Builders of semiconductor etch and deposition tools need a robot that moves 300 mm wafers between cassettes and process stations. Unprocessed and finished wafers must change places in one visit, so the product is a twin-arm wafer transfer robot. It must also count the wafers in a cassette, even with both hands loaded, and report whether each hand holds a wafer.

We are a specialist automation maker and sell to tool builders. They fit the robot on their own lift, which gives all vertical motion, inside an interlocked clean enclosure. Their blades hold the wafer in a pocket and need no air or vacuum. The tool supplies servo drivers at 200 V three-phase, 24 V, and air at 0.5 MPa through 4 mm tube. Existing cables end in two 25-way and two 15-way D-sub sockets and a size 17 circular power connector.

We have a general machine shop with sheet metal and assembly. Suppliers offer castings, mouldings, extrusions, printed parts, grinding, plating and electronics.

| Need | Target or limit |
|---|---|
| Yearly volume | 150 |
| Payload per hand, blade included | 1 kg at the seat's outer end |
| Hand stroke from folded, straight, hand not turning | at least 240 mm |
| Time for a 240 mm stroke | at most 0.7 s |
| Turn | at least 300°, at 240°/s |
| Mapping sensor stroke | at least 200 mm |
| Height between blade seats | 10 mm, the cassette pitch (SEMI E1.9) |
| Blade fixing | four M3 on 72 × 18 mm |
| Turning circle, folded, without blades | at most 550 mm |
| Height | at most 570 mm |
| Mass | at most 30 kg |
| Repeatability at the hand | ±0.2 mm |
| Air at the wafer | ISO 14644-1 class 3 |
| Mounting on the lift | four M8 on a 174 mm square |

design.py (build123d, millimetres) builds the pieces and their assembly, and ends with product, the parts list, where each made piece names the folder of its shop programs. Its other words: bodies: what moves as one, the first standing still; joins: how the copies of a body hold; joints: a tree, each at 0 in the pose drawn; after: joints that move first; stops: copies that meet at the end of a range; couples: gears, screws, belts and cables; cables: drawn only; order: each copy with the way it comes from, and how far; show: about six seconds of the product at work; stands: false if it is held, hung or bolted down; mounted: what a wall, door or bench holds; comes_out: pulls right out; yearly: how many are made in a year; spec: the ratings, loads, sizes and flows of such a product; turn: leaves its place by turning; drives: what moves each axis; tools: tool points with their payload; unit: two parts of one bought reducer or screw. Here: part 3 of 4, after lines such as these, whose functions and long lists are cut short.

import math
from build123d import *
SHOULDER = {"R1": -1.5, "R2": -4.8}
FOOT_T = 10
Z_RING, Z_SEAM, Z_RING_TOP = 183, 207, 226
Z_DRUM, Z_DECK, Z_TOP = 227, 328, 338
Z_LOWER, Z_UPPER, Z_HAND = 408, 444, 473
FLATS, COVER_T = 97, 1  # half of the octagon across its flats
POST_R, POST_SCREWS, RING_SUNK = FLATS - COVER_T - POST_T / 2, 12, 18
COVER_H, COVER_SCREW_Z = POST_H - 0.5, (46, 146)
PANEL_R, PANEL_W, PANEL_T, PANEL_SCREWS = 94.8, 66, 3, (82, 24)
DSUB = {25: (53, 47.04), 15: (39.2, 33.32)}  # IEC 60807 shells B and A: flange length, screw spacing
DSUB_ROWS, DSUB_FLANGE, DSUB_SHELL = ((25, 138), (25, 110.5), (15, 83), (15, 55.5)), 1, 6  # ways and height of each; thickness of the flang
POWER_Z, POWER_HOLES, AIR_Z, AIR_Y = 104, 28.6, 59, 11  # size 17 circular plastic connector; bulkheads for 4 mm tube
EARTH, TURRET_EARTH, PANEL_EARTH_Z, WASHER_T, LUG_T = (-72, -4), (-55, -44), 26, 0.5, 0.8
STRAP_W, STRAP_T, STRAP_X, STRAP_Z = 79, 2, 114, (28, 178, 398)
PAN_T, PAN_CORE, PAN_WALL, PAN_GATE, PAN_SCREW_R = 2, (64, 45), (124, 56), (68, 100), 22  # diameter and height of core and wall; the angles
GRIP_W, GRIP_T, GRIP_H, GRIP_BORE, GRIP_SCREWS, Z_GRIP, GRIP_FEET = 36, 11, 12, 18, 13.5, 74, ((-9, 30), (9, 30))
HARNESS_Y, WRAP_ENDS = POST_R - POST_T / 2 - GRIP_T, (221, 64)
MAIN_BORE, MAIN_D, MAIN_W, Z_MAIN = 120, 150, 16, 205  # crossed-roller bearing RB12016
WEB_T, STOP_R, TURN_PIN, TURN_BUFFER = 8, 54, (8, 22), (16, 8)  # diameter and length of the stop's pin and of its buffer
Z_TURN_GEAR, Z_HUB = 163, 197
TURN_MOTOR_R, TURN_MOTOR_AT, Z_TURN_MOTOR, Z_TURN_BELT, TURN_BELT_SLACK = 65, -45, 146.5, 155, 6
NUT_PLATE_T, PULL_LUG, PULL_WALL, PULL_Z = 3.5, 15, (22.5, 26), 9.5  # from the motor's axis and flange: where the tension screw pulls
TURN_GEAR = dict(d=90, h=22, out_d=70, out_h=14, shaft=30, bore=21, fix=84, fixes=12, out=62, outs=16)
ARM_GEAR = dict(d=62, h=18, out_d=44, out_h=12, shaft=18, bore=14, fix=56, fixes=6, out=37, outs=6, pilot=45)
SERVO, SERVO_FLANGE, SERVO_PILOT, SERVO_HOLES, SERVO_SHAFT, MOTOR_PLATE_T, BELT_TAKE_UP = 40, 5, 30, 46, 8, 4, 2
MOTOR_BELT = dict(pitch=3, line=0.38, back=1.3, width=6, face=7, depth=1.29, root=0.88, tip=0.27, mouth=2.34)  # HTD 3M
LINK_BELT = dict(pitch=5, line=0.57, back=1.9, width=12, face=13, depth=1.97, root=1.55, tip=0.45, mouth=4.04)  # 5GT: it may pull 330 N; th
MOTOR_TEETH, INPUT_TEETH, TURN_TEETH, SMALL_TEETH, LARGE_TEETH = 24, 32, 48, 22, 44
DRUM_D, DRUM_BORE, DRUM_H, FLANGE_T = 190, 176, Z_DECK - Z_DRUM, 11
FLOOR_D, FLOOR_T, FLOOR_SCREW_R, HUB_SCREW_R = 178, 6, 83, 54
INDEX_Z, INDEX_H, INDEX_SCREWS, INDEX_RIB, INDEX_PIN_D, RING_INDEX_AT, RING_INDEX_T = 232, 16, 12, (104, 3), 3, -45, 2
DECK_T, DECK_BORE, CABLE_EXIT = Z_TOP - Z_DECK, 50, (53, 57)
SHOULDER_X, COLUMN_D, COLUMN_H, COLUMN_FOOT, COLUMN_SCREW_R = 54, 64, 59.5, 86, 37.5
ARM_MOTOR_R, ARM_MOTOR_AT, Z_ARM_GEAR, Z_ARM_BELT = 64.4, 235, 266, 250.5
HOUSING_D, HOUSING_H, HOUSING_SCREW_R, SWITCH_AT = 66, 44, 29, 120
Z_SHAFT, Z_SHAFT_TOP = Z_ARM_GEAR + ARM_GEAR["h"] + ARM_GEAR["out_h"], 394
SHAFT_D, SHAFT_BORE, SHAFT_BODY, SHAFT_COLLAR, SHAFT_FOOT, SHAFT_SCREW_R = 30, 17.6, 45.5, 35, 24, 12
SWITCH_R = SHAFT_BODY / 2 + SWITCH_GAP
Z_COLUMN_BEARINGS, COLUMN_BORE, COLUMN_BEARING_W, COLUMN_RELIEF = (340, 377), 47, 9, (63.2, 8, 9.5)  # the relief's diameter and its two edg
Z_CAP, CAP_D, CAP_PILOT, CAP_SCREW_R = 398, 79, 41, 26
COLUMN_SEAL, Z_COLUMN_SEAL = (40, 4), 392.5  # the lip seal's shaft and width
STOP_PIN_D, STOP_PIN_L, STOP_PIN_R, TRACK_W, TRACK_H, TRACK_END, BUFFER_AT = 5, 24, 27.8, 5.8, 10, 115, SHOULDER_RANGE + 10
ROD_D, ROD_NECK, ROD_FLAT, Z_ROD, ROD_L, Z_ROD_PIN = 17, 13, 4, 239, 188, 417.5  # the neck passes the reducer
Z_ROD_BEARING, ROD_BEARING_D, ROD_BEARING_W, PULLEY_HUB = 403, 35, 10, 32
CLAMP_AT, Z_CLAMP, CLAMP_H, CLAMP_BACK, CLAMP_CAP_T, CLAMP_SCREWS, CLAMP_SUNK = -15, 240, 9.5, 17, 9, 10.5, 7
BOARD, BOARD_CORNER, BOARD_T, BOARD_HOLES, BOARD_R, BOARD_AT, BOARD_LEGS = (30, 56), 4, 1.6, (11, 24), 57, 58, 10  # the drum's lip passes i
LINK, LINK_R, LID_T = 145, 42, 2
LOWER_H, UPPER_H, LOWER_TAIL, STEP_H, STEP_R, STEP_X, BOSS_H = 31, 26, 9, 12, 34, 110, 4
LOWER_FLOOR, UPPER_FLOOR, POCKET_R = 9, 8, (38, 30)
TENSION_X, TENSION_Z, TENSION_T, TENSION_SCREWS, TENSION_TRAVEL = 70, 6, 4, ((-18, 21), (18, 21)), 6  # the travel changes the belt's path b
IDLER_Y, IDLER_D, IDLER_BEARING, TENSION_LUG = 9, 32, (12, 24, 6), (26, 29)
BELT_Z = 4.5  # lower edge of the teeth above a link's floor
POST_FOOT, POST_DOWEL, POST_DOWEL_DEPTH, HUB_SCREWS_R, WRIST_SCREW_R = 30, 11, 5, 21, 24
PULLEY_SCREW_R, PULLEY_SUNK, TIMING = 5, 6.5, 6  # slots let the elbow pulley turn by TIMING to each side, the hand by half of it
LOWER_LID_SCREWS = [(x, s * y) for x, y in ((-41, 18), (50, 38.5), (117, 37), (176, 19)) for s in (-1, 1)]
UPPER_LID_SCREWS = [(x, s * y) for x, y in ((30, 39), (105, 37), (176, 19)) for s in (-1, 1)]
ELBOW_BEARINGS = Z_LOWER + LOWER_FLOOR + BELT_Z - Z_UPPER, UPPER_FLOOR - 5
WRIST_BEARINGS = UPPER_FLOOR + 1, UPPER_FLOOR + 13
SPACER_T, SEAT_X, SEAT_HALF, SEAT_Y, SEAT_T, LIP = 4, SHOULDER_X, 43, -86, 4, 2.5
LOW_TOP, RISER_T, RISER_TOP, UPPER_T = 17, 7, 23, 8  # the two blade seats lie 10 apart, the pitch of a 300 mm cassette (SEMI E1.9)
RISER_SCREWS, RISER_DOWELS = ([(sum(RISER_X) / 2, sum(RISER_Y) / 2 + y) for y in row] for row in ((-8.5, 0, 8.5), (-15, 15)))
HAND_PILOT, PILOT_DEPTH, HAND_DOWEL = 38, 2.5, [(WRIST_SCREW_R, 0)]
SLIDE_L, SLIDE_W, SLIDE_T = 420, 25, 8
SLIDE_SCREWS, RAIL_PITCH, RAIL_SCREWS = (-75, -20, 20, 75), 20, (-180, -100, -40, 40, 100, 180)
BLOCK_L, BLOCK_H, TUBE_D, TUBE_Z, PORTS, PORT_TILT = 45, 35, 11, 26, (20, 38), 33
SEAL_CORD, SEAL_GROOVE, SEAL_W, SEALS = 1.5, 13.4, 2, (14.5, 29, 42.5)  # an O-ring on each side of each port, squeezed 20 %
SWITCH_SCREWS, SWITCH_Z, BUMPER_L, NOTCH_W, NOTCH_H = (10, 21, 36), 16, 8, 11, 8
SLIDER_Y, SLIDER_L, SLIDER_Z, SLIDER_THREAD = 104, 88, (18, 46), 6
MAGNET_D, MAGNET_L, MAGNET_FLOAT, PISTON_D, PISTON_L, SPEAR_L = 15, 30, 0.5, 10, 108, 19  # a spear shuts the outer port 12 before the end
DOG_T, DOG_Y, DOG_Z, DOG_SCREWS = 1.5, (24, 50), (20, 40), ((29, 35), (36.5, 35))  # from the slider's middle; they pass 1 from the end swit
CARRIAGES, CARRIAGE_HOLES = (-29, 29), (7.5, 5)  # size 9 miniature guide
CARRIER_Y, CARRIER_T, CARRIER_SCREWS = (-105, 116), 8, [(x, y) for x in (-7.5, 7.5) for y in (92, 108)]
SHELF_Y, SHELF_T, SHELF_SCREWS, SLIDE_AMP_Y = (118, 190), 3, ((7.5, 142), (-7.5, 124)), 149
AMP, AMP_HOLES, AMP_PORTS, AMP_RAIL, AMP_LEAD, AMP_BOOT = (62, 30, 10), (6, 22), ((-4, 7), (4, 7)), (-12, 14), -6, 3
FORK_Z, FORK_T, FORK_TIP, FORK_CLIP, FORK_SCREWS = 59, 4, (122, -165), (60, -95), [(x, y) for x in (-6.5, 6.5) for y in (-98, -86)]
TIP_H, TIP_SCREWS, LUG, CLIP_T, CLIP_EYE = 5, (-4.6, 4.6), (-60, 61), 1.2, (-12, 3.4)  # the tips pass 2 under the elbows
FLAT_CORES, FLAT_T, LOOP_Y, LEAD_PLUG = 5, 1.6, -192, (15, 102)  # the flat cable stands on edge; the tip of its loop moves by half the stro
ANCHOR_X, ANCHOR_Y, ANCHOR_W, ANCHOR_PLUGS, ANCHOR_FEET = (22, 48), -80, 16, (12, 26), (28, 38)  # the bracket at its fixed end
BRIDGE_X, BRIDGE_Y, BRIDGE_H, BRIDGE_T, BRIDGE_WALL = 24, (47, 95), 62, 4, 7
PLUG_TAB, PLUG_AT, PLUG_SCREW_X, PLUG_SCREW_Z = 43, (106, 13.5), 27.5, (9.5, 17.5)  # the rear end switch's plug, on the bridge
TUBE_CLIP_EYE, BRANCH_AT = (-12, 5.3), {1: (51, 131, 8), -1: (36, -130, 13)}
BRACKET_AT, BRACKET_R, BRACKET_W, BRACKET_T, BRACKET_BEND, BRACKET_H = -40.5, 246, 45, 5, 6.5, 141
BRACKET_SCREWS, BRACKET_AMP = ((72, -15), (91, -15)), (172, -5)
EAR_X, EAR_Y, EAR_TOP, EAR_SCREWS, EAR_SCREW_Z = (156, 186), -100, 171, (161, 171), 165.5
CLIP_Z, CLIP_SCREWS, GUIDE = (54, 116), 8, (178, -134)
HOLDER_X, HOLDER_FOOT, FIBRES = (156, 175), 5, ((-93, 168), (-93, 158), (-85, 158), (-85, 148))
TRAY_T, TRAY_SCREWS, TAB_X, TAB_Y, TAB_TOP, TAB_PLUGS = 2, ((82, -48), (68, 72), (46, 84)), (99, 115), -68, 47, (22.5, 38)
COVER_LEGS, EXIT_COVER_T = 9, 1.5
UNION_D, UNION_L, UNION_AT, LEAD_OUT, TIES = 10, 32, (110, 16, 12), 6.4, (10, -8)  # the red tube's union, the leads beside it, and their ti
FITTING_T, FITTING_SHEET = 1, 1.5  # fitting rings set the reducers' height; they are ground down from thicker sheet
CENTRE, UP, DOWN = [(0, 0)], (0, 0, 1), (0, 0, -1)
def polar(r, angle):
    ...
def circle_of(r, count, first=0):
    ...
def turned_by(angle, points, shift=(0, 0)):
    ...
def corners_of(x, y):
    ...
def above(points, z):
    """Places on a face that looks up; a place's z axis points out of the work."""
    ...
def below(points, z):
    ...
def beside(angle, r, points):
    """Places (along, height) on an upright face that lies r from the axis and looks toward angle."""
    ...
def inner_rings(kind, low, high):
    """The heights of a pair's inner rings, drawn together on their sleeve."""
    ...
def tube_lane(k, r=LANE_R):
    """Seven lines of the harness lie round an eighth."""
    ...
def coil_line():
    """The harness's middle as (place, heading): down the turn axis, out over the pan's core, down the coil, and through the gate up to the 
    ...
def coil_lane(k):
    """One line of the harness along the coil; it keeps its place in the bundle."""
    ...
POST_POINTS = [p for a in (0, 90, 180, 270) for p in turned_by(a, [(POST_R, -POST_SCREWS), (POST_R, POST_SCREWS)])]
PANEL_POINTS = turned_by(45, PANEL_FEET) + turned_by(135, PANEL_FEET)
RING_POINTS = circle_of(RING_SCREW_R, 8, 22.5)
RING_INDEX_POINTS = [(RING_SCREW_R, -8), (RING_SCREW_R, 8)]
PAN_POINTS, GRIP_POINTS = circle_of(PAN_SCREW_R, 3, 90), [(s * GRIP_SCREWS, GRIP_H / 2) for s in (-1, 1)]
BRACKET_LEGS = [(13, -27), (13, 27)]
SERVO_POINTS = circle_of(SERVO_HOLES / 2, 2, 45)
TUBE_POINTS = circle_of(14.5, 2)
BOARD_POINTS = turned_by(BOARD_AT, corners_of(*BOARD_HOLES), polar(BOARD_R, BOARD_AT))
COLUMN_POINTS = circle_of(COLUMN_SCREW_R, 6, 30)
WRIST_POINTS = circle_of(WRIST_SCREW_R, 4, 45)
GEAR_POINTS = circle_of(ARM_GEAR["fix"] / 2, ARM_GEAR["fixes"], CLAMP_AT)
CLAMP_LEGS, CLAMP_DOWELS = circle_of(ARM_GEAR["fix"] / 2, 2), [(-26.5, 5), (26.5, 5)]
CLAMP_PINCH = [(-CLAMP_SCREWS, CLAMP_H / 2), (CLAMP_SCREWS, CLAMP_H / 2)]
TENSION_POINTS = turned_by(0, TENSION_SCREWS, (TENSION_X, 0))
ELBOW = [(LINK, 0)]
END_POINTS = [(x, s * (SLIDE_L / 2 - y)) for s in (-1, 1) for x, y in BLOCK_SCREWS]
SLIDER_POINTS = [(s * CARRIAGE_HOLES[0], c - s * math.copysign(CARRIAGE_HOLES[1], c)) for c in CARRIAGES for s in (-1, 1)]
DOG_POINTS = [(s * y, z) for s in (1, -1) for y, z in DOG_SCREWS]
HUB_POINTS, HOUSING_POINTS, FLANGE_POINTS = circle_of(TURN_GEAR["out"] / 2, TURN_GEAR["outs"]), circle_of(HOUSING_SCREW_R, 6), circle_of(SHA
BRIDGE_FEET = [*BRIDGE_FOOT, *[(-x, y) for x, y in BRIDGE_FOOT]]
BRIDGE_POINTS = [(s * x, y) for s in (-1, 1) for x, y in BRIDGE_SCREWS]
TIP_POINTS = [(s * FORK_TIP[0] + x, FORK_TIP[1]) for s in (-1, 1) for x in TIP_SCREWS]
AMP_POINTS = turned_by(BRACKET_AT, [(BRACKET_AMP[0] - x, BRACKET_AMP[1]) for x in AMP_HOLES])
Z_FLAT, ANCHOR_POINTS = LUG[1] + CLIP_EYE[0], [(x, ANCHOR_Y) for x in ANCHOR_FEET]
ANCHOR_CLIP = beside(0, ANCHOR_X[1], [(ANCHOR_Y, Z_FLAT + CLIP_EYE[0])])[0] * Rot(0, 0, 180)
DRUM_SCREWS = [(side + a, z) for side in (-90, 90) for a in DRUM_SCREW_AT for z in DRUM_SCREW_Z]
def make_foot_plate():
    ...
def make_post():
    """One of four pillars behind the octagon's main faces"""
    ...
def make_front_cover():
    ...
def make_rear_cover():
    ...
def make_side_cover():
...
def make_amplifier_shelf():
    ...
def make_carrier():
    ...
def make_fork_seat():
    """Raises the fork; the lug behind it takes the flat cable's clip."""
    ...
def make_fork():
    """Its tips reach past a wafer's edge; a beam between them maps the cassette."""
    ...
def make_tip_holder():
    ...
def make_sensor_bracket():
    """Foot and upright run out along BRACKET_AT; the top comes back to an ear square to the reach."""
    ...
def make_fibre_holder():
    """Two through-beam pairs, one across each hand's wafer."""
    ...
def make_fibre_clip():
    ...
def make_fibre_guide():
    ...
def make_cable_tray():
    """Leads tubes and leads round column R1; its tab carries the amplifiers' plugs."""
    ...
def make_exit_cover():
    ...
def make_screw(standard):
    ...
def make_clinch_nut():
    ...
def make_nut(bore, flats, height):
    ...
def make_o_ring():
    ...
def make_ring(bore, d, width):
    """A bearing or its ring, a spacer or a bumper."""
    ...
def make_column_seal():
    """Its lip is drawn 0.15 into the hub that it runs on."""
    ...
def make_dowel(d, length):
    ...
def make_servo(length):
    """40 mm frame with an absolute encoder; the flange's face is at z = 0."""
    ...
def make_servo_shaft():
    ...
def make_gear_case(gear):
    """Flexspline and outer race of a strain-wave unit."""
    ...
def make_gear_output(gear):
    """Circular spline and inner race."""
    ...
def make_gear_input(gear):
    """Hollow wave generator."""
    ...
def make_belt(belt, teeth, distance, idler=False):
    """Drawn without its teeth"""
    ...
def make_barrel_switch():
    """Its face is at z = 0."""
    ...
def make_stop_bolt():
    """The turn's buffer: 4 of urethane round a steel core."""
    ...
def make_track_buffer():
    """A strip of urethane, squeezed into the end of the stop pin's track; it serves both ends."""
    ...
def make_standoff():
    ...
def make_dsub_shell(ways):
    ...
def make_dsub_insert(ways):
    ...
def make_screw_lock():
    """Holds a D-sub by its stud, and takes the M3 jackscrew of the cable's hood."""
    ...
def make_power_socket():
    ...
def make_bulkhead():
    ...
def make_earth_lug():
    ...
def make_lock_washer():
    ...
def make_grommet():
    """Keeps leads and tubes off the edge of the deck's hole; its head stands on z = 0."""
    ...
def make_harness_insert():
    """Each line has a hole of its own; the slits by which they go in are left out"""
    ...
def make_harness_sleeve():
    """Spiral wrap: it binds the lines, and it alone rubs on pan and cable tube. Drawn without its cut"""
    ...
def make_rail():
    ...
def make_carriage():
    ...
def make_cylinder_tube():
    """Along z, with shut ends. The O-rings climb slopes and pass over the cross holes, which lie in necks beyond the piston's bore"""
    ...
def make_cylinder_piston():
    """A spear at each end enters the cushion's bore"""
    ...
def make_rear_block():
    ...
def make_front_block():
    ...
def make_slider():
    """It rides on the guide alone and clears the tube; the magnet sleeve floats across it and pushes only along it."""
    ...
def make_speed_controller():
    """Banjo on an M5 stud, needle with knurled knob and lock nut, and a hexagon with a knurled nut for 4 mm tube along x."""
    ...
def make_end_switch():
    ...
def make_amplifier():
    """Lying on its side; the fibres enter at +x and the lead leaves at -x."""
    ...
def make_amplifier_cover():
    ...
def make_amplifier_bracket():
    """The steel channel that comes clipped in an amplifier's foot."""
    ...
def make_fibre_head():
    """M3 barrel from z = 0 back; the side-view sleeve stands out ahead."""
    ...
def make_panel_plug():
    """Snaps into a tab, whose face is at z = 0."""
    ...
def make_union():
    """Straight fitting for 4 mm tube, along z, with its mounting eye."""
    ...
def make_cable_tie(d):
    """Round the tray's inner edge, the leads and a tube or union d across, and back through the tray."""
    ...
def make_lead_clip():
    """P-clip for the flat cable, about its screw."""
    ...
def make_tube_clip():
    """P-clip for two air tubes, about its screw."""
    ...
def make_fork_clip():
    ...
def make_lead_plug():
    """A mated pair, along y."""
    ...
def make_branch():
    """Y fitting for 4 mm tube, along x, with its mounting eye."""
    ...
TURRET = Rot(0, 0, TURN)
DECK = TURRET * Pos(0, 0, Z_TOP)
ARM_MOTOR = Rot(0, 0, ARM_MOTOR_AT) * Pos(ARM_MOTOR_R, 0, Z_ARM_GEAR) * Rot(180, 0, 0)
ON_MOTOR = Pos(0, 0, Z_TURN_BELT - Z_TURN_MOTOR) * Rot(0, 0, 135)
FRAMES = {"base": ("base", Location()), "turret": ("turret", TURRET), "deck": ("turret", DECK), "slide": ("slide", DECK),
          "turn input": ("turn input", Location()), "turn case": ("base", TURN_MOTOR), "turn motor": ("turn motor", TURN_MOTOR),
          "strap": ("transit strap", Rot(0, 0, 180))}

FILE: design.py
for arm, side in (("R1", 0), ("R2", 180)):
    shoulder = TURRET * Rot(0, 0, side) * Pos(SHOULDER_X, 0)
    wrist = shoulder * Pos(0, 2 * polar(LINK, SHOULDER[arm])[1])
    lower, upper = shoulder * Rot(0, 0, SHOULDER[arm]), wrist * Rot(0, 0, -SHOULDER[arm])
    FRAMES |= {f"{arm} shoulder": ("turret", shoulder), f"{arm} input": (f"{arm} input", shoulder), f"{arm} case": ("turret", shoulder * ARM_MOTOR),
               f"{arm} motor": (f"{arm} motor", shoulder * ARM_MOTOR), f"{arm} shaft": (f"{arm} lower", lower),
               f"{arm} lower": (f"{arm} lower", lower * Pos(0, 0, Z_LOWER)), f"{arm} upper": (f"{arm} upper", upper * Pos(0, 0, Z_UPPER)),
               f"{arm} lower floor": (f"{arm} lower", lower * Pos(0, 0, Z_LOWER + LOWER_FLOOR)),
               f"{arm} upper floor": (f"{arm} upper", upper * Pos(0, 0, Z_UPPER + UPPER_FLOOR)),
               f"{arm} hand": (f"{arm} hand", wrist * Rot(0, 0, -side) * Pos(0, 0, Z_HAND))}
for k, z in enumerate(COVER_SCREW_Z, 1):
    FRAMES[f"strap screw {k}"] = (f"strap screw {k}", beside(180, FLATS + STRAP_T, [(0, z)])[0])


def on(frames, *places):
    """Copies at places (or heights) in each of the frames; a * stands for both arms."""
    names = [f.replace("*", arm) for arm in (SHOULDER if "*" in frames else "-") for f in frames.split(", ")]
    places = [p if isinstance(p, Location) else Pos(0, 0, p) for p in places or [0]]
    return [(FRAMES[name][0], FRAMES[name][1] * place) for name in names for place in places]


def on_panel(angle, points, out=0):
    return beside(angle, PANEL_R + out, points)


FLOORS, FLOOR_TOP = "* lower floor, * upper floor", Z_DRUM + FLOOR_T
Z_HOUSING, Z_AXIS, Z_CARRIER = Z_DECK - 2 - HOUSING_H, SLIDE_T + TUBE_Z, SLIDER_Z[1] + CARRIER_T
COLUMN_INNERS, ELBOW_INNERS, WRIST_INNERS = inner_rings("Column", *Z_COLUMN_BEARINGS), inner_rings("Elbow", *ELBOW_BEARINGS), inner_rings("Wrist", *WRIST_BEARINGS)
ON_POST, FIRST_LANE = Pos(0, HARNESS_Y, Z_GRIP), coil_lane(0)[-1][0] - coil_line()[-1][0]

# The harness comes up through the base's insert, so this lies upside down, with its holes where the coil brings the lines
BASE_INSERT = ON_POST * Pos(0, 0, GRIP_H) * Rot(0, 0, Vector(1, 0).get_signed_angle(FIRST_LANE, Vector(UP)) + Vector(1, 0).get_angle(Vector(tube_lane(0)))) * Rot(180, 0, 0)
DSUB_PLACES = on_panel(45, [(0, z) for _, z in DSUB_ROWS])
DSUB_LOCKS = on_panel(45, [(s * DSUB[ways][1] / 2, z) for ways, z in DSUB_ROWS for s in (-1, 1)], DSUB_FLANGE)
EARTH_STUD = on_panel(135, [(0, PANEL_EARTH_Z)])[0] * Rot(0, 180, 0) * Rot(0, 0, 90)
EARTHS = [("base", Pos(*EARTH, FOOT_T) * Rot(0, 0, 90)), ("turret", Pos(*TURRET_EARTH, FLOOR_TOP)), ("base", EARTH_STUD * Pos(0, 0, PANEL_T))]
ON_CLAMP, TURN_PULLEY = Rot(0, 0, CLAMP_AT) * Pos(0, 0, Z_CLAMP), below(CENTRE, Z_TURN_BELT + MOTOR_BELT["face"])[0]
TRACK_FLOOR = Pos(0, 0, Z_TOP + COLUMN_H - TRACK_H)
BULKHEADS = on_panel(135, [(s * AIR_Y, AIR_Z) for s in (-1, 1)])
ENDS = [(s, s * SLIDE_L / 2) for s in (1, -1)]
CONTROLLERS = [beside(180, SLIDE_W / 2, [(s * y - end, Z_AXIS)])[0] * Rot(0, 0, 180 + PORT_TILT if s > 0 else -PORT_TILT) for s, end in ENDS for y in PORTS]
SWITCH_PLATES = [beside(0, SLIDE_W / 2, [(end, SLIDE_T + SWITCH_Z)])[0] * Rot(0, 0, 90 + 90 * s) for s, end in ENDS]
AMPS = [Rot(0, 0, BRACKET_AT) * Pos(*BRACKET_AMP, BRACKET_T + k * AMP[2]) * Rot(180, 0, 0) for k in (1, 2)]
SLIDE_AMP = Pos(0, SLIDE_AMP_Y, SLIDER_Z[1] + SHELF_T) * Rot(0, 0, -90)
CLIPS = beside(BRACKET_AT + 180, BRACKET_T - BRACKET_R, [(0, z) for z in CLIP_Z])
BRANCHES = [Pos(*at) * Rot(0, 0, 90 * s) for s, at in BRANCH_AT.items()]
TUBE_CLIPS = beside(0, SLIDE_W / 2 + 2, [(end - s * SWITCH_SCREWS[0], SLIDE_T + SWITCH_Z) for s, end in ENDS])
LEAD_CLIPS = [("slide", beside(0, 11, [LUG])[0]), ("deck", ANCHOR_CLIP)]
Z_EXIT_COVER = BRACKET_T + TRAY_T + COVER_LEGS
ON_BOARD = Rot(0, 0, BOARD_AT) * Pos(BOARD_R, 0, FLOOR_TOP + BOARD_LEGS)
SERVO_NUTS = [place * Rot(0, 0, 45) for place in below(SERVO_POINTS, -SERVO_FLANGE)]  # a flat lies against the motor, which keeps the nut from turning
ON_HOUSING = beside(SWITCH_AT, SWITCH_R, [(0, Z_HOUSING + 17)])[0]
FRAMES |= {"board": ("turret", TURRET * ON_BOARD), "bracket": ("turret", DECK * Rot(0, 0, BRACKET_AT))}
FRAMES |= {f"{arm} switch": ("turret", FRAMES[f"{arm} shoulder"][1] * ON_HOUSING) for arm in SHOULDER}
FRAMES |= {f"controller {k}": ("turret", DECK * place) for k, place in enumerate(CONTROLLERS, 1)}

AT = {
    "Foot plate": on("base"),
    "Post": on("base", *[Rot(0, 0, a) * Pos(POST_R, 0, FOOT_T) for a in (0, 90, 180, 270)]),
    "Front cover": on("base", Rot(0, 0, -90) * Pos(0, 0, FOOT_T)),
    "Rear cover": on("base", Rot(0, 0, 90) * Pos(0, 0, FOOT_T)),
    "Side cover": on("base", *[Rot(0, 0, a) * Pos(0, 0, FOOT_T) for a in (0, 180)]),
    "Signal panel": on("base", Rot(0, 0, 45) * Pos(0, 0, FOOT_T)),
    "Power panel": on("base", Rot(0, 0, 135) * Pos(0, 0, FOOT_T)),
    "Long D-sub": on("base", *DSUB_PLACES[:2]), "Long D-sub insert": on("base", *DSUB_PLACES[:2]),
    "Short D-sub": on("base", *DSUB_PLACES[2:]), "Short D-sub insert": on("base", *DSUB_PLACES[2:]),
    "Screw lock": on("base", *DSUB_LOCKS), "Screw lock nut": on("base", *[p * Pos(0, 0, -DSUB_FLANGE - PANEL_T) * Rot(180, 0, 90) for p in DSUB_LOCKS]),
    "Power socket": on("base", *on_panel(135, [(0, POWER_Z)])),
    "Air bulkhead": on("base", *BULKHEADS), "Bulkhead nut": on("base", *[p * Pos(0, 0, -PANEL_T - 4) for p in BULKHEADS]),
    "Lower ring": on("base", Z_RING), "Upper ring": on("base", Z_SEAM),
    "Ring index": on("base", Rot(0, 0, RING_INDEX_AT) * Pos(0, 0, Z_RING_TOP)),
    "Transit strap": on("strap"),
    "Panel nut": on("base", *above(PANEL_POINTS, FOOT_T + PANEL_T)),
    "Earth lock washer": [c for frame, p in EARTHS for c in on(frame, p)], "Earth lug": [c for frame, p in EARTHS for c in on(frame, p * Pos(0, 0, WASHER_T))],
    "Earth stud": on("base", EARTH_STUD), "Earth nut": on("base", EARTH_STUD * Pos(0, 0, PANEL_T + WASHER_T + LUG_T)),
    "Harness clamp": on("base", ON_POST * Rot(0, 0, 180), ON_POST) + on("turret", FLOOR_TOP), "Floor clamp": on("turret", FLOOR_TOP),
    "Harness insert": on("base", BASE_INSERT) + on("turret", FLOOR_TOP), "Harness sleeve": on("base"), "Coil pan": on("base", FOOT_T),
    "Harness grommet": on("deck", Pos(*CABLE_EXIT)),
    "Turn reducer case": on("base", Z_TURN_GEAR), "Turn reducer output": on("turret", Z_TURN_GEAR), "Turn wave generator": on("turn input", Z_TURN_GEAR),
    "Turn pulley": on("turn input", TURN_PULLEY),
    "Motor bracket": on("turn case"), "Turn servo": on("turn case"), "Turn servo shaft": on("turn motor"),
    "Nut plate": on("turn case"), "Servo nut": on("* case", *SERVO_NUTS),
    "Motor pulley": on("turn motor", ON_MOTOR) + on("* motor", ON_MOTOR),
    "Turn belt": on("base", Rot(0, 0, TURN_MOTOR_AT) * Pos(0, 0, Z_TURN_BELT)),
    "Stop bolt": on("base", Pos(0, STOP_R, Z_RING + WEB_T)), "Stop nut": on("base", *below([(0, STOP_R)], Z_RING)),
    "Origin switch": on("base", *below([(0, -STOP_R)], Z_RING + WEB_T)) + on("* switch"),
    "Switch nut": on("base", *below([(0, -STOP_R)], Z_RING)) + on("* switch", HOUSING_D / 2 - SWITCH_R),
    "Hub fitting ring": on("turret", Z_HUB + 2), "Housing fitting ring": on("* shoulder", Z_DECK - 2 - FITTING_T),
    "Column sleeve": on("* shaft", COLUMN_INNERS[0] + COLUMN_BEARING_W), "Wrist sleeve": on("* upper", WRIST_INNERS[0] + 7),
    "Elbow sleeve": on("* lower", Pos(LINK, 0, ELBOW_INNERS[0] + 5 + Z_UPPER - Z_LOWER)), "Column seal": on("* shoulder", Z_COLUMN_SEAL),
    "Main bearing outer": on("base", Z_MAIN), "Main bearing inner": on("turret", Z_MAIN),
    "Turn hub": on("turret", Z_HUB), "Turn stop pin": on("turret", Pos(0, -STOP_R, Z_RING + WEB_T + 1)), "Cable tube": on("turret", Z_MAIN),
    "Drum floor": on("turret", Z_DRUM), "Drum": on("turret", Z_DRUM), "Drum index": on("turret", INDEX_Z), "Deck": on("turret", Z_DECK),
    "Drum panel": on("turret", *[Rot(0, 0, a) * Pos(0, 0, Z_DRUM) for a in (-90, 90)]),
    "Board standoff": on("turret", *above(BOARD_POINTS, FLOOR_TOP)),
    "Junction board": on("board"),
    "Rod clamp": on("* shoulder", ON_CLAMP), "Clamp cap": on("* shoulder", ON_CLAMP), "Reducer housing": on("* shoulder", Z_HOUSING),
    "Clamp dowel": on("* shoulder", *above(turned_by(CLAMP_AT, CLAMP_DOWELS), Z_ARM_GEAR - MOTOR_PLATE_T - 6.5)),
    "Arm reducer case": on("* shoulder", Rot(0, 0, CLAMP_AT) * Pos(0, 0, Z_ARM_GEAR)),
    "Arm reducer output": on("* shaft", Z_ARM_GEAR), "Arm wave generator": on("* input", Z_ARM_GEAR), "Input pulley": on("* input", Z_ARM_BELT),
    "Motor plate": on("* shoulder", Rot(0, 0, ARM_MOTOR_AT) * Pos(0, 0, Z_ARM_GEAR - MOTOR_PLATE_T)),
    "Arm servo": on("* case"), "Arm servo shaft": on("* motor"),
    "Drive belt": on("* shoulder", Rot(0, 0, ARM_MOTOR_AT) * Pos(0, 0, Z_ARM_BELT)),
    "Column": on("* shoulder", Z_TOP), "Shoulder shaft": on("* shaft", Z_SHAFT), "Shoulder flange": on("* shaft", Z_CAP),
    "Column bearing outer": on("* shoulder", *Z_COLUMN_BEARINGS), "Column bearing inner": on("* shaft", *COLUMN_INNERS),
    "Shoulder stop pin": on("* shaft", TRACK_FLOOR * Pos(STOP_PIN_R, 0, 1)),
    "Track buffer": on("* shoulder", TRACK_FLOOR, TRACK_FLOOR * Pos(0, 0, TRACK_H - 1) * Rot(180, 0, 0)),
    "Rod bearing outer": on("* shaft", Z_ROD_BEARING), "Rod bearing inner": on("* shoulder", Z_ROD_BEARING),
    "Anchor rod": on("* shoulder", Z_ROD), "Shoulder pulley": on("* shoulder", Z_ROD_BEARING + ROD_BEARING_W),
    "Cross pin": on("* shoulder", *beside(0, -PULLEY_HUB / 2, [(0, Z_ROD_PIN)])),
    "Lower link": on("* lower"), "Lower lid": on("* lower", LOWER_H), "Elbow lid": on("* lower", LOWER_H),
    "Upper link": on("* upper"), "Upper lid": on("* upper", UPPER_H),
    "Elbow post": on("* lower floor", Pos(LINK, 0, -2)), "Post dowel": on("* lower floor", Pos(LINK - POST_DOWEL, 0, -1.5 - POST_DOWEL_DEPTH)),
    "Elbow hub": on("* upper", Pos(LINK, 0, ELBOW_BEARINGS[0])), "Elbow pulley": on("* lower", Pos(LINK, 0, Z_UPPER + UPPER_FLOOR - Z_LOWER)),
    "Elbow bearing outer": on("* upper", *[Pos(LINK, 0, z) for z in ELBOW_BEARINGS]),
    "Elbow bearing inner": on("* lower", *[Pos(LINK, 0, z + Z_UPPER - Z_LOWER) for z in ELBOW_INNERS]),
    "Tensioner": on(FLOORS, Pos(TENSION_X, 0)), "Idler": on(FLOORS, Pos(TENSION_X, IDLER_Y, BELT_Z)), "Link belt": on(FLOORS, BELT_Z),
    "Idler bearing": on(FLOORS, *[Pos(TENSION_X, IDLER_Y, BELT_Z + k * IDLER_BEARING[2]) for k in (0, 1)]),
    "Wrist post": on("* upper floor", -2), "Wrist cap": on("* upper", WRIST_INNERS[1] + 7), "Wrist pulley": on("* hand", Z_UPPER + WRIST_BEARINGS[0] - Z_HAND),
    "Wrist bearing inner": on("* upper", *WRIST_INNERS), "Wrist bearing outer": on("* hand", *[z + Z_UPPER - Z_HAND for z in WRIST_BEARINGS]),
    "Wrist spacer": on("* hand"), "Low hand": on("R1 hand", SPACER_T), "Riser": on("R2 hand", SPACER_T), "Upper hand": on("R2 hand", RISER_TOP),
    "Hand dowel": on("* hand", *above(HAND_DOWEL, SPACER_T - 12)), "Riser dowel": on("R2 hand", *above(RISER_DOWELS, RISER_TOP - 6.5)),
    "Slide base": on("deck"), "Guide rail": on("deck", SLIDE_T), "Guide carriage": on("slide", *[Pos(0, SLIDER_Y + y, SLIDE_T) for y in CARRIAGES]),
    "Rear block": on("deck", Pos(0, SLIDE_L / 2, SLIDE_T)), "Front block": on("deck", Pos(0, -SLIDE_L / 2, SLIDE_T)),
    "Cylinder tube": on("deck", Pos(0, 0, Z_AXIS) * Rot(-90, 0, 0)), "Cylinder slider": on("slide", Pos(0, SLIDER_Y, SLIDER_Z[0])),
    "Magnet sleeve": on("slide", *beside(90, SLIDER_Y - MAGNET_L / 2, [(0, Z_AXIS)])), "Cylinder piston": on("slide", *beside(90, SLIDER_Y, [(0, Z_AXIS)])),
    "Bumper": on("deck", *[beside(-90 * s, BLOCK_L - SLIDE_L / 2, [(0, Z_AXIS)])[0] for s, _ in ENDS]),
    "Tube seal": on("deck", *[beside(-90 * s, y - SLIDE_L / 2, [(0, Z_AXIS)])[0] for s, _ in ENDS for y in SEALS]),
    "Switch dog": on("slide", *beside(0, 12, [(SLIDER_Y, 0)]), *beside(180, -12 - DOG_T, [(-SLIDER_Y, 0)])),
    "Lead clip": [c for frame, p in LEAD_CLIPS for c in on(frame, p)], "Air union": on("deck", Pos(*UNION_AT) * Rot(90, 0, 0)),
    "Union tie": on("deck", Pos(0, TIES[0])), "Lead tie": on("deck", Pos(0, TIES[1])),
    "Speed controller": on("deck", *CONTROLLERS), "Switch plate": on("deck", *SWITCH_PLATES),
    "End switch": on("deck", *[p * Pos(SWITCH_SCREWS[2], 0, 2) for p in SWITCH_PLATES]), "Air branch": on("deck", *BRANCHES),
    "Bridge side": on("deck", *[Pos(0, sum(BRIDGE_Y) / 2) * Rot(0, 0, a) * Pos(BRIDGE_X, 0) for a in (0, 180)]), "Bridge top": on("deck", BRIDGE_H),
    "Amplifier shelf": on("slide", SLIDER_Z[1]), "Carrier": on("slide", SLIDER_Z[1]), "Fork seat": on("slide", Z_CARRIER), "Fork": on("slide", FORK_Z),
    "Tip holder": on("slide", *above([(s * FORK_TIP[0], FORK_TIP[1]) for s in (-1, 1)], FORK_Z + FORK_T)),
    "Fibre head": on("slide", *beside(-90, 6 - FORK_TIP[1], [(s * FORK_TIP[0], FORK_Z + FORK_T + TIP_H / 2) for s in (-1, 1)]))
    + on("deck", *beside(180, -HOLDER_X[0], [(-y, z) for y, z in FIBRES])),
    **{name: on("slide", SLIDE_AMP) + on("deck", *AMPS) for name in ("Fibre amplifier", "Amplifier cover", "Amplifier bracket")},
    "Sensor bracket": on("deck"), "Fibre holder": on("deck"), "Fibre clip": on("deck", *CLIPS),
    "Fibre guide": on("deck", Pos(*GUIDE, BRACKET_H) * Rot(0, 0, BRACKET_AT)),
    "Cable tray": on("deck", BRACKET_T), "Tray spacer": on("deck", *above(TRAY_SCREWS[1:], 0)),
    "Cover spacer": on("deck", *above(TRAY_SCREWS[1:], BRACKET_T + TRAY_T)), "Exit cover": on("deck", Z_EXIT_COVER),
    "Panel plug": on("deck", *beside(90, TAB_Y, [(-sum(TAB_X) / 2, z) for z in TAB_PLUGS]), *beside(180, -PLUG_TAB, [(-PLUG_AT[0], PLUG_AT[1])]),
                     *beside(0, ANCHOR_X[1], [(ANCHOR_Y, z) for z in ANCHOR_PLUGS])),
    "Plug bracket": on("deck"), "Lead bracket": on("deck"), "Tube clip": on("deck", *TUBE_CLIPS), "Lead plug": on("slide", Pos(*LEAD_PLUG, Z_FLAT)),
    "Fork clip": on("slide", *above([(s * FORK_CLIP[0], FORK_CLIP[1]) for s in (-1, 1)], FORK_Z + FORK_T)),
}

# Each screw: its standard and size, and where its head bears
SCREWS = {
    "Post screw": ("ISO4762 M5x16", on("base", *below(POST_POINTS, 5.5), *above(POST_POINTS, Z_SEAM - RING_SUNK))),
    "Panel foot screw": ("ISO4762 M4x12", on("base", *below(PANEL_POINTS, 4.5))),
    "Panel head screw": ("ISO4762 M4x12", on("base", *above(PANEL_POINTS, Z_SEAM - RING_SUNK))),
    "Earth screw": ("ISO4762 M4x10", on("base", *above([EARTH], FOOT_T + WASHER_T + LUG_T))),
    "Turret earth screw": ("ISO4762 M4x6", on("turret", *above([TURRET_EARTH], FLOOR_TOP + WASHER_T + LUG_T))),
    "Harness screw": ("ISO4762 M4x30", on("base", *[ON_POST * p for p in beside(-90, GRIP_T, GRIP_POINTS)])),
    "Harness cap screw": ("ISO4762 M4x20", on("turret", *beside(-90, GRIP_T, turned_by(0, GRIP_POINTS, (0, FLOOR_TOP))))),
    "Floor clamp screw": ("ISO4762 M4x16", on("turret", *above(GRIP_FEET, FLOOR_TOP + GRIP_H - 4.5))),
    "Pan screw": ("ISO7380 M4x10", on("base", *above(PAN_POINTS, FOOT_T + PAN_T))),
    "Cover screw": ("ISO4762 M4x10", on("base", *[p for a in (-90, 90, 0) for p in beside(a, FLATS, [(0, z) for z in COVER_SCREW_Z])])),
    "Strap screw": ("ISO4762 M4x12", on("strap screw 1, strap screw 2")),
    "Socket screw": ("ISO7380 M3x6", on("base", *on_panel(135, turned_by(0, corners_of(POWER_HOLES / 2, POWER_HOLES / 2), (0, POWER_Z)), 3))),
    "Ring screw": ("ISO4762 M4x25", on("base", *above(RING_POINTS, Z_RING_TOP - 4.5))),
    "Ring index screw": ("ISO4762 M3x8", on("base", *above(turned_by(RING_INDEX_AT, RING_INDEX_POINTS), Z_RING_TOP + RING_INDEX_T))),
    "Turn reducer screw": ("ISO4762 M3x30", on("base", *below(circle_of(TURN_GEAR["fix"] / 2, TURN_GEAR["fixes"]), Z_TURN_GEAR))),
    "Bracket screw": ("ISO4762 M4x45", on("turn case", *below(BRACKET_LEGS, 0))),
    "Turn servo screw": ("ISO4762 M4x12", on("turn case", *below(SERVO_POINTS, -SERVO_FLANGE))),
    "Tension screw": ("ISO4762 M3x10", on("turn case", *beside(0, PULL_WALL[1], [(0, PULL_Z)]))),
    "Servo screw": ("ISO7380 M4x14", on("* case", *above(SERVO_POINTS, MOTOR_PLATE_T))),
    "Motor set screw": ("ISO4026 M3x4", [c for f in ("turn motor", "* motor") for c in on(f, *[ON_MOTOR * p for p in set_screw_places(SERVO_SHAFT / 2 + 4)])]),
    "Input set screw": ("ISO4026 M3x4", on("turn input", *[TURN_PULLEY * p for p in set_screw_places(TURN_GEAR["shaft"] / 2 + 4)])
                        + on("* input", *[Pos(0, 0, Z_ARM_BELT) * p for p in set_screw_places(ARM_GEAR["shaft"] / 2 + 4)])),
    "Hub screw": ("ISO4762 M3x12", on("turret", *above(HUB_POINTS, Z_MAIN))),
    "Tube screw": ("ISO4762 M3x8", on("turret", *above(TUBE_POINTS, Z_MAIN + 3))),
    "Floor screw": ("ISO4762 M4x16", on("turret", *above(circle_of(HUB_SCREW_R, 6), FLOOR_TOP - 4.5))),
    "Drum screw": ("ISO4762 M4x12", on("turret", *above(circle_of(FLOOR_SCREW_R, 8, 22.5), FLOOR_TOP + FLOOR_T))),
    "Drum panel screw": ("ISO7380 M3x6", on("turret", *[beside(a, DRUM_D / 2 + COVER_T, [(0, Z_DRUM + z)])[0] for a, z in DRUM_SCREWS])),
    "Drum index screw": ("ISO4762 M3x10", on("turret", *beside(0, 98, [(s * INDEX_SCREWS, INDEX_Z + INDEX_H / 2 + 2) for s in (-1, 1)]))),
    "Index lock screw": ("ISO7380 M3x4", on("turret", *beside(0, INDEX_RIB[0], [(INDEX_RIB[1], INDEX_Z + INDEX_H / 2 + 2)]))),
    "Board screw": ("ISO4762 M3x6", on("turret", *above(BOARD_POINTS, FLOOR_TOP + BOARD_LEGS + BOARD_T))),
    "Clamp screw": ("ISO4762 M3x45", on("* shoulder", *below(GEAR_POINTS[::3], Z_CLAMP + CLAMP_SUNK))),
    "Pinch screw": ("ISO4762 M4x25", on("* shoulder", *[ON_CLAMP * p for p in beside(-90, ROD_FLAT + CLAMP_CAP_T, CLAMP_PINCH)])),
    "Deck screw": ("ISO4762 M4x12", on("deck", *above(RING_POINTS, -4.5))),
    "Housing screw": ("ISO4762 M3x16", on("* shoulder", *above(HOUSING_POINTS, Z_TOP - 3.5))),
    "Arm reducer screw": ("ISO4762 M3x30", on("* shoulder", *below(GEAR_POINTS[1::3] + GEAR_POINTS[2::3], Z_ARM_GEAR - MOTOR_PLATE_T))),
    "Shaft screw": ("ISO4762 M3x30", on("* shaft", *above(circle_of(ARM_GEAR["out"] / 2, ARM_GEAR["outs"], 30), Z_SHAFT + SHAFT_FOOT))),
    "Column screw": ("ISO4762 M4x8", on("* shoulder", *above(COLUMN_POINTS, Z_TOP + 2.5))),
    "Flange screw": ("ISO4762 M3x10", on("* shaft", *above(FLANGE_POINTS, Z_CAP + 1))),
    "Lower link screw": ("ISO4762 M4x12", on("* lower floor", *above(circle_of(CAP_SCREW_R, 6, 30), -6))),
    "Elbow screw": ("ISO10642 M6x16", on("* lower", *below(ELBOW, 0))),
    "Upper link screw": ("ISO4762 M3x10", on("* upper floor", *above(turned_by(0, circle_of(HUB_SCREWS_R, 6, 30), *ELBOW), -3.5))),
    "Elbow pulley screw": ("ISO4762 M3x16", on("* lower", *above(turned_by(0, circle_of(PULLEY_SCREW_R, 3), *ELBOW),
                                                                 Z_UPPER + UPPER_FLOOR - Z_LOWER + BELT_Z + LINK_BELT["face"] - PULLEY_SUNK))),
    "Tensioner screw": ("ISO4762 M3x8", on(FLOORS, *above(TENSION_POINTS, TENSION_T))),
    "Jack screw": ("ISO4026 M6x12", on(FLOORS, *beside(90, TENSION_LUG[1] + 12, [(-TENSION_X, TENSION_Z)]))),
    "Lower lid screw": ("ISO7380 M3x6", on("* lower", *above(LOWER_LID_SCREWS, LOWER_H + LID_T))),
    "Upper lid screw": ("ISO10642 M2x6", on("* upper", *above(UPPER_LID_SCREWS, UPPER_H + LID_T))),
    "Wrist screw": ("ISO10642 M6x12", on("* upper", *below(CENTRE, 0), WRIST_INNERS[1] + 11.5)),
    "Low hand screw": ("ISO4762 M4x20", on("R1 hand", *above(WRIST_POINTS, LOW_TOP - 4.5))),
    "Riser screw": ("ISO4762 M4x12", on("R2 hand", *above(WRIST_POINTS, SPACER_T + RISER_T - 4.5))),
    "Upper hand screw": ("ISO4762 M4x12", on("R2 hand", *above(RISER_SCREWS, RISER_TOP + UPPER_T - 4.5))),
    "Slide base screw": ("ISO4762 M4x8", on("deck", *above([(0, y) for y in SLIDE_SCREWS], SLIDE_T - 5))),
    "Rail screw": ("ISO4762 M3x8", on("deck", *above([(0, y) for y in RAIL_SCREWS], SLIDE_T + 3))),
    "Block screw": ("ISO4762 M3x12", on("deck", *below(END_POINTS, 3.5))),
    "Tube end screw": ("ISO4762 M6x10", on("deck", *[beside(90 * s, SLIDE_L / 2 - 4, [(0, Z_AXIS)])[0] for s, _ in ENDS])),
    "Tube set screw": ("ISO4026 M3x6", on("deck", *beside(180, TUBE_D / 2 + 6, [(s * 10 - end, Z_AXIS) for s, end in ENDS]))),
    "Switch plate screw": ("ISO4762 M3x8", on("deck", *[p * Pos(0, 0, CLIP_T) for p in TUBE_CLIPS], *[p * Pos(SWITCH_SCREWS[1], 0, 2) for p in SWITCH_PLATES])),
    "Switch screw": ("ISO4762 M3x12", on("deck", *[p * Pos(SWITCH_SCREWS[2], 0, 6.5) for p in SWITCH_PLATES])),
    "Dog screw": ("ISO4762 M3x6", on("slide", *beside(0, 12 + DOG_T, turned_by(0, DOG_POINTS, (SLIDER_Y, 0))))),
    "Slider screw": ("ISO4762 M3x25", on("slide", *above(turned_by(0, SLIDER_POINTS, (0, SLIDER_Y)), SLIDER_Z[1] - 6))),
    "Carrier screw": ("ISO4762 M3x10", on("slide", *above(CARRIER_SCREWS, Z_CARRIER - 3.5))),
    "Shelf screw": ("ISO10642 M3x8", on("slide", *above(SHELF_SCREWS, SLIDER_Z[1] + SHELF_T))),
    "Slide amplifier screw": ("ISO7380 M3x12", on("slide", *[SLIDE_AMP * Pos(-x, 0, AMP[2] - 1.5) for x in AMP_HOLES])),
    "Fork screw": ("ISO10642 M3x16", on("slide", *above(FORK_SCREWS, FORK_Z + FORK_T))),
    "Tip screw": ("ISO10642 M2x8", on("slide", *below(TIP_POINTS, FORK_Z))),
    "Lug screw": ("ISO4762 M3x8", [c for frame, p in LEAD_CLIPS for c in on(frame, p * Pos(0, 0, CLIP_T))]),
    "Lead bracket screw": ("ISO4762 M3x8", on("deck", *above(ANCHOR_POINTS, TRAY_T))),
    "Bridge foot screw": ("ISO4762 M4x12", on("deck", *above(BRIDGE_FEET, 7))),
    "Bridge top screw": ("ISO4762 M3x10", on("deck", *above(BRIDGE_POINTS, BRIDGE_H + BRIDGE_T))),
    "Plug bracket screw": ("ISO4762 M3x8", on("deck", *beside(90, BRIDGE_Y[1] + TRAY_T, [(-PLUG_SCREW_X, z) for z in PLUG_SCREW_Z]))),
    "Sensor bracket screw": ("ISO4762 M4x10", on("deck", *above(turned_by(BRACKET_AT, BRACKET_SCREWS), BRACKET_T))),
    "Amplifier screw": ("ISO4762 M3x25", on("deck", *above(AMP_POINTS, BRACKET_T + 2 * AMP[2] - 1.5))),
    "Holder screw": ("ISO4762 M3x8", on("deck", *beside(-90, BRACKET_T - EAR_Y, [(x, EAR_SCREW_Z) for x in EAR_SCREWS]))),
    "Fibre lock screw": ("ISO4026 M3x5", on("deck", *below([(sum(HOLDER_X) / 2, FIBRES[-1][0])], FIBRES[-1][1] - 1.5 - 5))),
    "Clip screw": ("ISO4762 M3x8", on("deck", *[p * Pos(s * CLIP_SCREWS, 0, 4) for p in CLIPS for s in (-1, 1)])),
    "Guide screw": ("ISO4762 M3x6", on("deck", *above([GUIDE], BRACKET_H + 1.5))),
    "Tray screw": ("ISO4762 M3x14", on("deck", *above(TRAY_SCREWS[:1], BRACKET_T + TRAY_T))),
    "Exit cover screw": ("ISO4762 M3x25", on("deck", *above(TRAY_SCREWS[1:], Z_EXIT_COVER + EXIT_COVER_T))),
}
AT |= {name: places for name, (_, places) in SCREWS.items()}


def copies(name, shape):
    return [place * shape for _, place in AT[name]]


def screws(name):
    return copies(name, make_screw(SCREWS[name][0]))


if __name__ == "__main__":
    assembly = Compound(children=[
        *copies("Foot plate", make_foot_plate()),  # Foot plate
        *copies("Post", make_post()),  # Post
        *copies("Front cover", make_front_cover()),  # Front cover
        *copies("Rear cover", make_rear_cover()),  # Rear cover
        *copies("Side cover", make_side_cover()),  # Side cover
        *copies("Signal panel", make_signal_panel()),  # Signal panel
        *copies("Power panel", make_power_panel()),  # Power panel
        *copies("Lower ring", make_lower_ring()),  # Lower ring

        *copies("Upper ring", make_upper_ring()),  # Upper ring
        *copies("Ring index", make_ring_index()),  # Ring index
        *copies("Harness clamp", make_harness_clamp()),  # Harness clamp
        *copies("Coil pan", make_coil_pan()),  # Coil pan
        *copies("Transit strap", make_transit_strap()),  # Transit strap
        *copies("Motor bracket", make_motor_bracket()),  # Motor bracket
        *copies("Nut plate", make_nut_plate()),  # Nut plate
        *copies("Motor pulley", make_motor_pulley()),  # Motor pulley
        *copies("Turn pulley", make_turn_pulley()),  # Turn pulley
        *copies("Turn hub", make_turn_hub()),  # Turn hub
        *copies("Hub fitting ring", make_hub_fitting_ring()),  # Hub fitting ring
        *copies("Cable tube", make_cable_tube()),  # Cable tube
        *copies("Drum floor", make_drum_floor()),  # Drum floor
        *copies("Floor clamp", make_floor_clamp()),  # Floor clamp
        *copies("Drum", make_drum()),  # Drum
        *copies("Drum panel", make_drum_panel()),  # Drum panel
        *copies("Drum index", make_drum_index()),  # Drum index
        *copies("Deck", make_deck()),  # Deck
        *copies("Junction board", make_junction_board()),  # Junction board
        *copies("Rod clamp", make_rod_clamp()),  # Rod clamp
        *copies("Clamp cap", make_clamp_cap()),  # Clamp cap
        *copies("Reducer housing", make_reducer_housing()),  # Reducer housing
        *copies("Housing fitting ring", make_housing_fitting_ring()),  # Housing fitting ring
        *copies("Input pulley", make_input_pulley()),  # Input pulley
        *copies("Motor plate", make_motor_plate()),  # Motor plate
        *copies("Column", make_column()),  # Column
        *copies("Column sleeve", make_column_sleeve()),  # Column sleeve
        *copies("Shoulder shaft", make_shoulder_shaft()),  # Shoulder shaft
        *copies("Shoulder flange", make_shoulder_flange()),  # Shoulder flange
        *copies("Anchor rod", make_anchor_rod()),  # Anchor rod
        *copies("Shoulder pulley", make_shoulder_pulley()),  # Shoulder pulley
        *copies("Lower link", make_lower_link()),  # Lower link
        *copies("Lower lid", make_lower_lid()),  # Lower lid
        *copies("Elbow lid", make_elbow_lid()),  # Elbow lid
        *copies("Elbow post", make_elbow_post()),  # Elbow post
        *copies("Elbow hub", make_elbow_hub()),  # Elbow hub
        *copies("Elbow sleeve", make_elbow_sleeve()),  # Elbow sleeve
        *copies("Elbow pulley", make_elbow_pulley()),  # Elbow pulley
        *copies("Tensioner", make_tensioner()),  # Tensioner
        *copies("Idler", make_idler()),  # Idler
        *copies("Upper link", make_upper_link()),  # Upper link
        *copies("Upper lid", make_upper_lid()),  # Upper lid
        *copies("Wrist post", make_wrist_post()),  # Wrist post
        *copies("Wrist cap", make_wrist_cap()),  # Wrist cap
        *copies("Wrist sleeve", make_wrist_sleeve()),  # Wrist sleeve
        *copies("Wrist pulley", make_wrist_pulley()),  # Wrist pulley
        *copies("Wrist spacer", make_wrist_spacer()),  # Wrist spacer
        *copies("Low hand", make_low_hand()),  # Low hand
        *copies("Riser", make_riser()),  # Riser
        *copies("Upper hand", make_upper_hand()),  # Upper hand
        *copies("Slide base", make_slide_base()),  # Slide base
        *copies("Switch plate", make_switch_plate()),  # Switch plate
        *copies("Switch dog", make_switch_dog()),  # Switch dog
        *copies("Bridge side", make_bridge_side()),  # Bridge side
        *copies("Bridge top", make_bridge_top()),  # Bridge top
        *copies("Plug bracket", make_plug_bracket()),  # Plug bracket
        *copies("Lead bracket", make_lead_bracket()),  # Lead bracket
        *copies("Amplifier shelf", make_amplifier_shelf()),  # Amplifier shelf
        *copies("Carrier", make_carrier()),  # Carrier
        *copies("Fork seat", make_fork_seat()),  # Fork seat
        *copies("Fork", make_fork()),  # Fork
        *copies("Tip holder", make_tip_holder()),  # Tip holder
        *copies("Sensor bracket", make_sensor_bracket()),  # Sensor bracket
        *copies("Fibre holder", make_fibre_holder()),  # Fibre holder
        *copies("Fibre clip", make_fibre_clip()),  # Fibre clip
        *copies("Fibre guide", make_fibre_guide()),  # Fibre guide
        *copies("Cable tray", make_cable_tray()),  # Cable tray
        *copies("Exit cover", make_exit_cover()),  # Exit cover
        *copies("Long D-sub", make_dsub_shell(25)),  # Long D-sub
        *copies("Long D-sub insert", make_dsub_insert(25)),  # Long D-sub insert
        *copies("Short D-sub", make_dsub_shell(15)),  # Short D-sub
        *copies("Short D-sub insert", make_dsub_insert(15)),  # Short D-sub insert
        *copies("Screw lock", make_screw_lock()),  # Screw lock
        *copies("Screw lock nut", make_nut(3, 5.5, 2.4)),  # Screw lock nut
        *copies("Power socket", make_power_socket()),  # Power socket
        *copies("Air bulkhead", make_bulkhead()),  # Air bulkhead
        *copies("Bulkhead nut", make_nut(12, 14, 4)),  # Bulkhead nut
        *copies("Panel nut", make_clinch_nut()),  # Panel nut
        *copies("Earth lock washer", make_lock_washer()),  # Earth lock washer
        *copies("Earth lug", make_earth_lug()),  # Earth lug
        *copies("Earth stud", make_dowel(4, 10)),  # Earth stud
        *copies("Earth nut", make_nut(4, 7, 3.2)),  # Earth nut
        *copies("Harness grommet", make_grommet()),  # Harness grommet
        *copies("Harness insert", make_harness_insert()),  # Harness insert
        *copies("Harness sleeve", make_harness_sleeve()),  # Harness sleeve
        *copies("Turn reducer case", make_gear_case(TURN_GEAR)),  # Turn reducer case
        *copies("Turn reducer output", make_gear_output(TURN_GEAR)),  # Turn reducer output
        *copies("Turn wave generator", make_gear_input(TURN_GEAR)),  # Turn wave generator
        *copies("Turn servo", make_servo(68.5)),  # Turn servo
        *copies("Turn servo shaft", make_servo_shaft()),  # Turn servo shaft
        *copies("Arm reducer case", make_gear_case(ARM_GEAR)),  # Arm reducer case
        *copies("Arm reducer output", make_gear_output(ARM_GEAR)),  # Arm reducer output
        *copies("Arm wave generator", make_gear_input(ARM_GEAR)),  # Arm wave generator
        *copies("Arm servo", make_servo(56.5)),  # Arm servo
        *copies("Arm servo shaft", make_servo_shaft()),  # Arm servo shaft
        *copies("Servo nut", make_nut(4, 7, 3.2)),  # Servo nut
        *copies("Turn belt", make_belt(MOTOR_BELT, (TURN_TEETH, MOTOR_TEETH), TURN_MOTOR_R)),  # Turn belt
        *copies("Drive belt", make_belt(MOTOR_BELT, (INPUT_TEETH, MOTOR_TEETH), ARM_MOTOR_R)),  # Drive belt
        *copies("Link belt", make_belt(LINK_BELT, (LARGE_TEETH, SMALL_TEETH), LINK, idler=True)),  # Link belt
        *copies("Stop bolt", make_stop_bolt()),  # Stop bolt
        *copies("Stop nut", make_nut(8, 13, 4)),  # Stop nut
        *copies("Track buffer", make_track_buffer()),  # Track buffer
        *copies("Origin switch", make_barrel_switch()),  # Origin switch
        *copies("Switch nut", make_nut(5, 8, 2.5)),  # Switch nut
        *copies("Main bearing inner", make_ring(MAIN_BORE, 134, MAIN_W)),  # Main bearing inner
        *copies("Main bearing outer", make_ring(134.1, MAIN_D, MAIN_W)),  # Main bearing outer
        *copies("Column bearing inner", make_ring(SHAFT_D, 36, COLUMN_BEARING_W)),  # Column bearing inner
        *copies("Column bearing outer", make_ring(36.1, COLUMN_BORE, COLUMN_BEARING_W)),  # Column bearing outer
        *copies("Rod bearing inner", make_ring(ROD_D, 22.8, ROD_BEARING_W)),  # Rod bearing inner
        *copies("Rod bearing outer", make_ring(22.9, ROD_BEARING_D, ROD_BEARING_W)),  # Rod bearing outer
        *copies("Elbow bearing inner", make_ring(17, 19.9, 5)),  # Elbow bearing inner
        *copies("Elbow bearing outer", make_ring(20.0, 26, 5)),  # Elbow bearing outer
        *copies("Wrist bearing inner", make_ring(25, 28.8, 7)),  # Wrist bearing inner
        *copies("Wrist bearing outer", make_ring(28.9, 37, 7)),  # Wrist bearing outer
        *copies("Idler bearing", make_ring(*IDLER_BEARING)),  # Idler bearing
        *copies("Column seal", make_column_seal()),  # Column seal
        *copies("Turn stop pin", make_dowel(*TURN_PIN)),  # Turn stop pin
        *copies("Shoulder stop pin", make_dowel(STOP_PIN_D, STOP_PIN_L)),  # Shoulder stop pin
        *copies("Cross pin", make_dowel(4, PULLEY_HUB)),  # Cross pin
        *copies("Post dowel", make_dowel(3, 8)),  # Post dowel
        *copies("Clamp dowel", make_dowel(3, 10)),  # Clamp dowel
        *copies("Hand dowel", make_dowel(4, 16)),  # Hand dowel
        *copies("Riser dowel", make_dowel(3, 10)),  # Riser dowel
        *copies("Board standoff", make_standoff()),  # Board standoff
        *copies("Guide rail", make_rail()),  # Guide rail
        *copies("Guide carriage", make_carriage()),  # Guide carriage
        *copies("Cylinder tube", make_cylinder_tube()),  # Cylinder tube
        *copies("Rear block", make_rear_block()),  # Rear block
        *copies("Front block", make_front_block()),  # Front block
        *copies("Cylinder slider", make_slider()),  # Cylinder slider
        *copies("Magnet sleeve", make_ring(TUBE_D + 0.1, MAGNET_D, MAGNET_L)),  # Magnet sleeve
        *copies("Cylinder piston", make_cylinder_piston()),  # Cylinder piston
        *copies("Bumper", make_ring(TUBE_D - 0.3, 18, BUMPER_L)),  # Bumper
        *copies("Tube seal", make_o_ring()),  # Tube seal
        *copies("Speed controller", make_speed_controller()),  # Speed controller
        *copies("End switch", make_end_switch()),  # End switch
        *copies("Air branch", make_branch()),  # Air branch
        *copies("Air union", make_union()),  # Air union
        *copies("Union tie", make_cable_tie(UNION_D)),  # Union tie
        *copies("Lead tie", make_cable_tie(4)),  # Lead tie
        *copies("Lead clip", make_lead_clip()),  # Lead clip
        *copies("Tube clip", make_tube_clip()),  # Tube clip
        *copies("Fork clip", make_fork_clip()),  # Fork clip
        *copies("Lead plug", make_lead_plug()),  # Lead plug
        *copies("Fibre head", make_fibre_head()),  # Fibre head
        *copies("Fibre amplifier", make_amplifier()),  # Fibre amplifier
        *copies("Amplifier cover", make_amplifier_cover()),  # Amplifier cover
        *copies("Amplifier bracket", make_amplifier_bracket()),  # Amplifier bracket
        *copies("Tray spacer", make_ring(3.2, 6, BRACKET_T)),  # Tray spacer
        *copies("Cover spacer", make_ring(3.2, 6, COVER_LEGS)),  # Cover spacer
        *copies("Panel plug", make_panel_plug()),  # Panel plug
        *screws("Post screw"),  # Post screw
        *screws("Panel foot screw"),  # Panel foot screw
        *screws("Panel head screw"),  # Panel head screw
        *screws("Earth screw"),  # Earth screw
        *screws("Turret earth screw"),  # Turret earth screw
        *screws("Harness screw"),  # Harness screw
        *screws("Harness cap screw"),  # Harness cap screw
        *screws("Floor clamp screw"),  # Floor clamp screw
        *screws("Pan screw"),  # Pan screw
        *screws("Cover screw"),  # Cover screw
        *screws("Strap screw"),  # Strap screw
        *screws("Socket screw"),  # Socket screw
        *screws("Ring screw"),  # Ring screw
        *screws("Ring index screw"),  # Ring index screw
        *screws("Turn reducer screw"),  # Turn reducer screw
        *screws("Bracket screw"),  # Bracket screw
        *screws("Turn servo screw"),  # Turn servo screw
        *screws("Tension screw"),  # Tension screw
        *screws("Servo screw"),  # Servo screw
        *screws("Motor set screw"),  # Motor set screw
        *screws("Input set screw"),  # Input set screw
        *screws("Hub screw"),  # Hub screw
        *screws("Tube screw"),  # Tube screw
        *screws("Floor screw"),  # Floor screw
        *screws("Drum screw"),  # Drum screw
        *screws("Drum panel screw"),  # Drum panel screw
        *screws("Drum index screw"),  # Drum index screw
        *screws("Index lock screw"),  # Index lock screw
        *screws("Board screw"),  # Board screw
        *screws("Clamp screw"),  # Clamp screw
        *screws("Pinch screw"),  # Pinch screw
        *screws("Deck screw"),  # Deck screw
        *screws("Housing screw"),  # Housing screw
        *screws("Arm reducer screw"),  # Arm reducer screw
        *screws("Shaft screw"),  # Shaft screw
        *screws("Column screw"),  # Column screw
        *screws("Flange screw"),  # Flange screw
        *screws("Lower link screw"),  # Lower link screw
        *screws("Elbow screw"),  # Elbow screw
        *screws("Upper link screw"),  # Upper link screw
        *screws("Elbow pulley screw"),  # Elbow pulley screw
        *screws("Tensioner screw"),  # Tensioner screw
        *screws("Jack screw"),  # Jack screw
        *screws("Lower lid screw"),  # Lower lid screw
        *screws("Upper lid screw"),  # Upper lid screw
        *screws("Wrist screw"),  # Wrist screw
        *screws("Low hand screw"),  # Low hand screw
        *screws("Riser screw"),  # Riser screw
        *screws("Upper hand screw"),  # Upper hand screw
        *screws("Slide base screw"),  # Slide base screw
        *screws("Rail screw"),  # Rail screw
        *screws("Block screw"),  # Block screw
        *screws("Tube end screw"),  # Tube end screw
        *screws("Tube set screw"),  # Tube set screw
        *screws("Switch plate screw"),  # Switch plate screw
        *screws("Switch screw"),  # Switch screw
        *screws("Dog screw"),  # Dog screw
        *screws("Slider screw"),  # Slider screw
        *screws("Carrier screw"),  # Carrier screw
        *screws("Shelf screw"),  # Shelf screw
        *screws("Slide amplifier screw"),  # Slide amplifier screw
        *screws("Fork screw"),  # Fork screw
        *screws("Tip screw"),  # Tip screw
        *screws("Lug screw"),  # Lug screw
        *screws("Lead bracket screw"),  # Lead bracket screw
        *screws("Bridge foot screw"),  # Bridge foot screw
        *screws("Bridge top screw"),  # Bridge top screw
        *screws("Plug bracket screw"),  # Plug bracket screw
        *screws("Sensor bracket screw"),  # Sensor bracket screw
        *screws("Amplifier screw"),  # Amplifier screw
        *screws("Holder screw"),  # Holder screw
        *screws("Fibre lock screw"),  # Fibre lock screw
        *screws("Clip screw"),  # Clip screw
        *screws("Guide screw"),  # Guide screw
        *screws("Tray screw"),  # Tray screw
        *screws("Exit cover screw"),  # Exit cover screw
    ])


# ======================================================================== the product

def all_of(name, share=0, shares=1):
    """The names of a piece's copies, or of one of several equal shares of them."""
    count = len(AT[name]) // shares
    return [f"{name}-{share * count + k + 1}" for k in range(count)]


def copy_of(name):
    piece, _, number = name.rpartition("-")
    return AT[piece][int(number) - 1]


def axis_of(name, way=(0, 0, 1)):
    place = copy_of(name)[1]
    return tuple(round(v, 5) for v in (place * Pos(*way)).position - place.position)


def point(frame, x, y, z):
    return [round(v, 3) for v in (FRAMES[frame][1] * Pos(x, y, z)).position]


def way(frame, x, y, z):
    return [round(a - b, 4) for a, b in zip(point(frame, x, y, z), point(frame, 0, 0, 0))]


def put(*names, side=UP, travel=220):
    return [{"put": list(names), "from": list(side), "travel": travel}]


def drive(names, travel=None):
    """Screws and fittings go in along their own axes."""
    names = all_of(names) if isinstance(names, str) else names
    sides = dict.fromkeys(map(axis_of, names))
    return [step for side in sides for step in put(*[n for n in names if axis_of(n) == side], side=side, travel=travel or (220 if abs(side[2]) > 0.9 else 50))]


def group(name, steps, side=UP, travel=220):
    return [{"group": name, "steps": steps}] + put("@" + name, side=side, travel=travel)


def covers(*names):
    return [step for name in names for step in put(name, side=axis_of(name, (1, 0, 0)), travel=120)]


def wind(belt):
    """A closed belt is laid slack over its pulleys and then tensioned, and spiral wrap is wound on its lines"""
    return [{"put": [belt], "in_place": "wound"}]
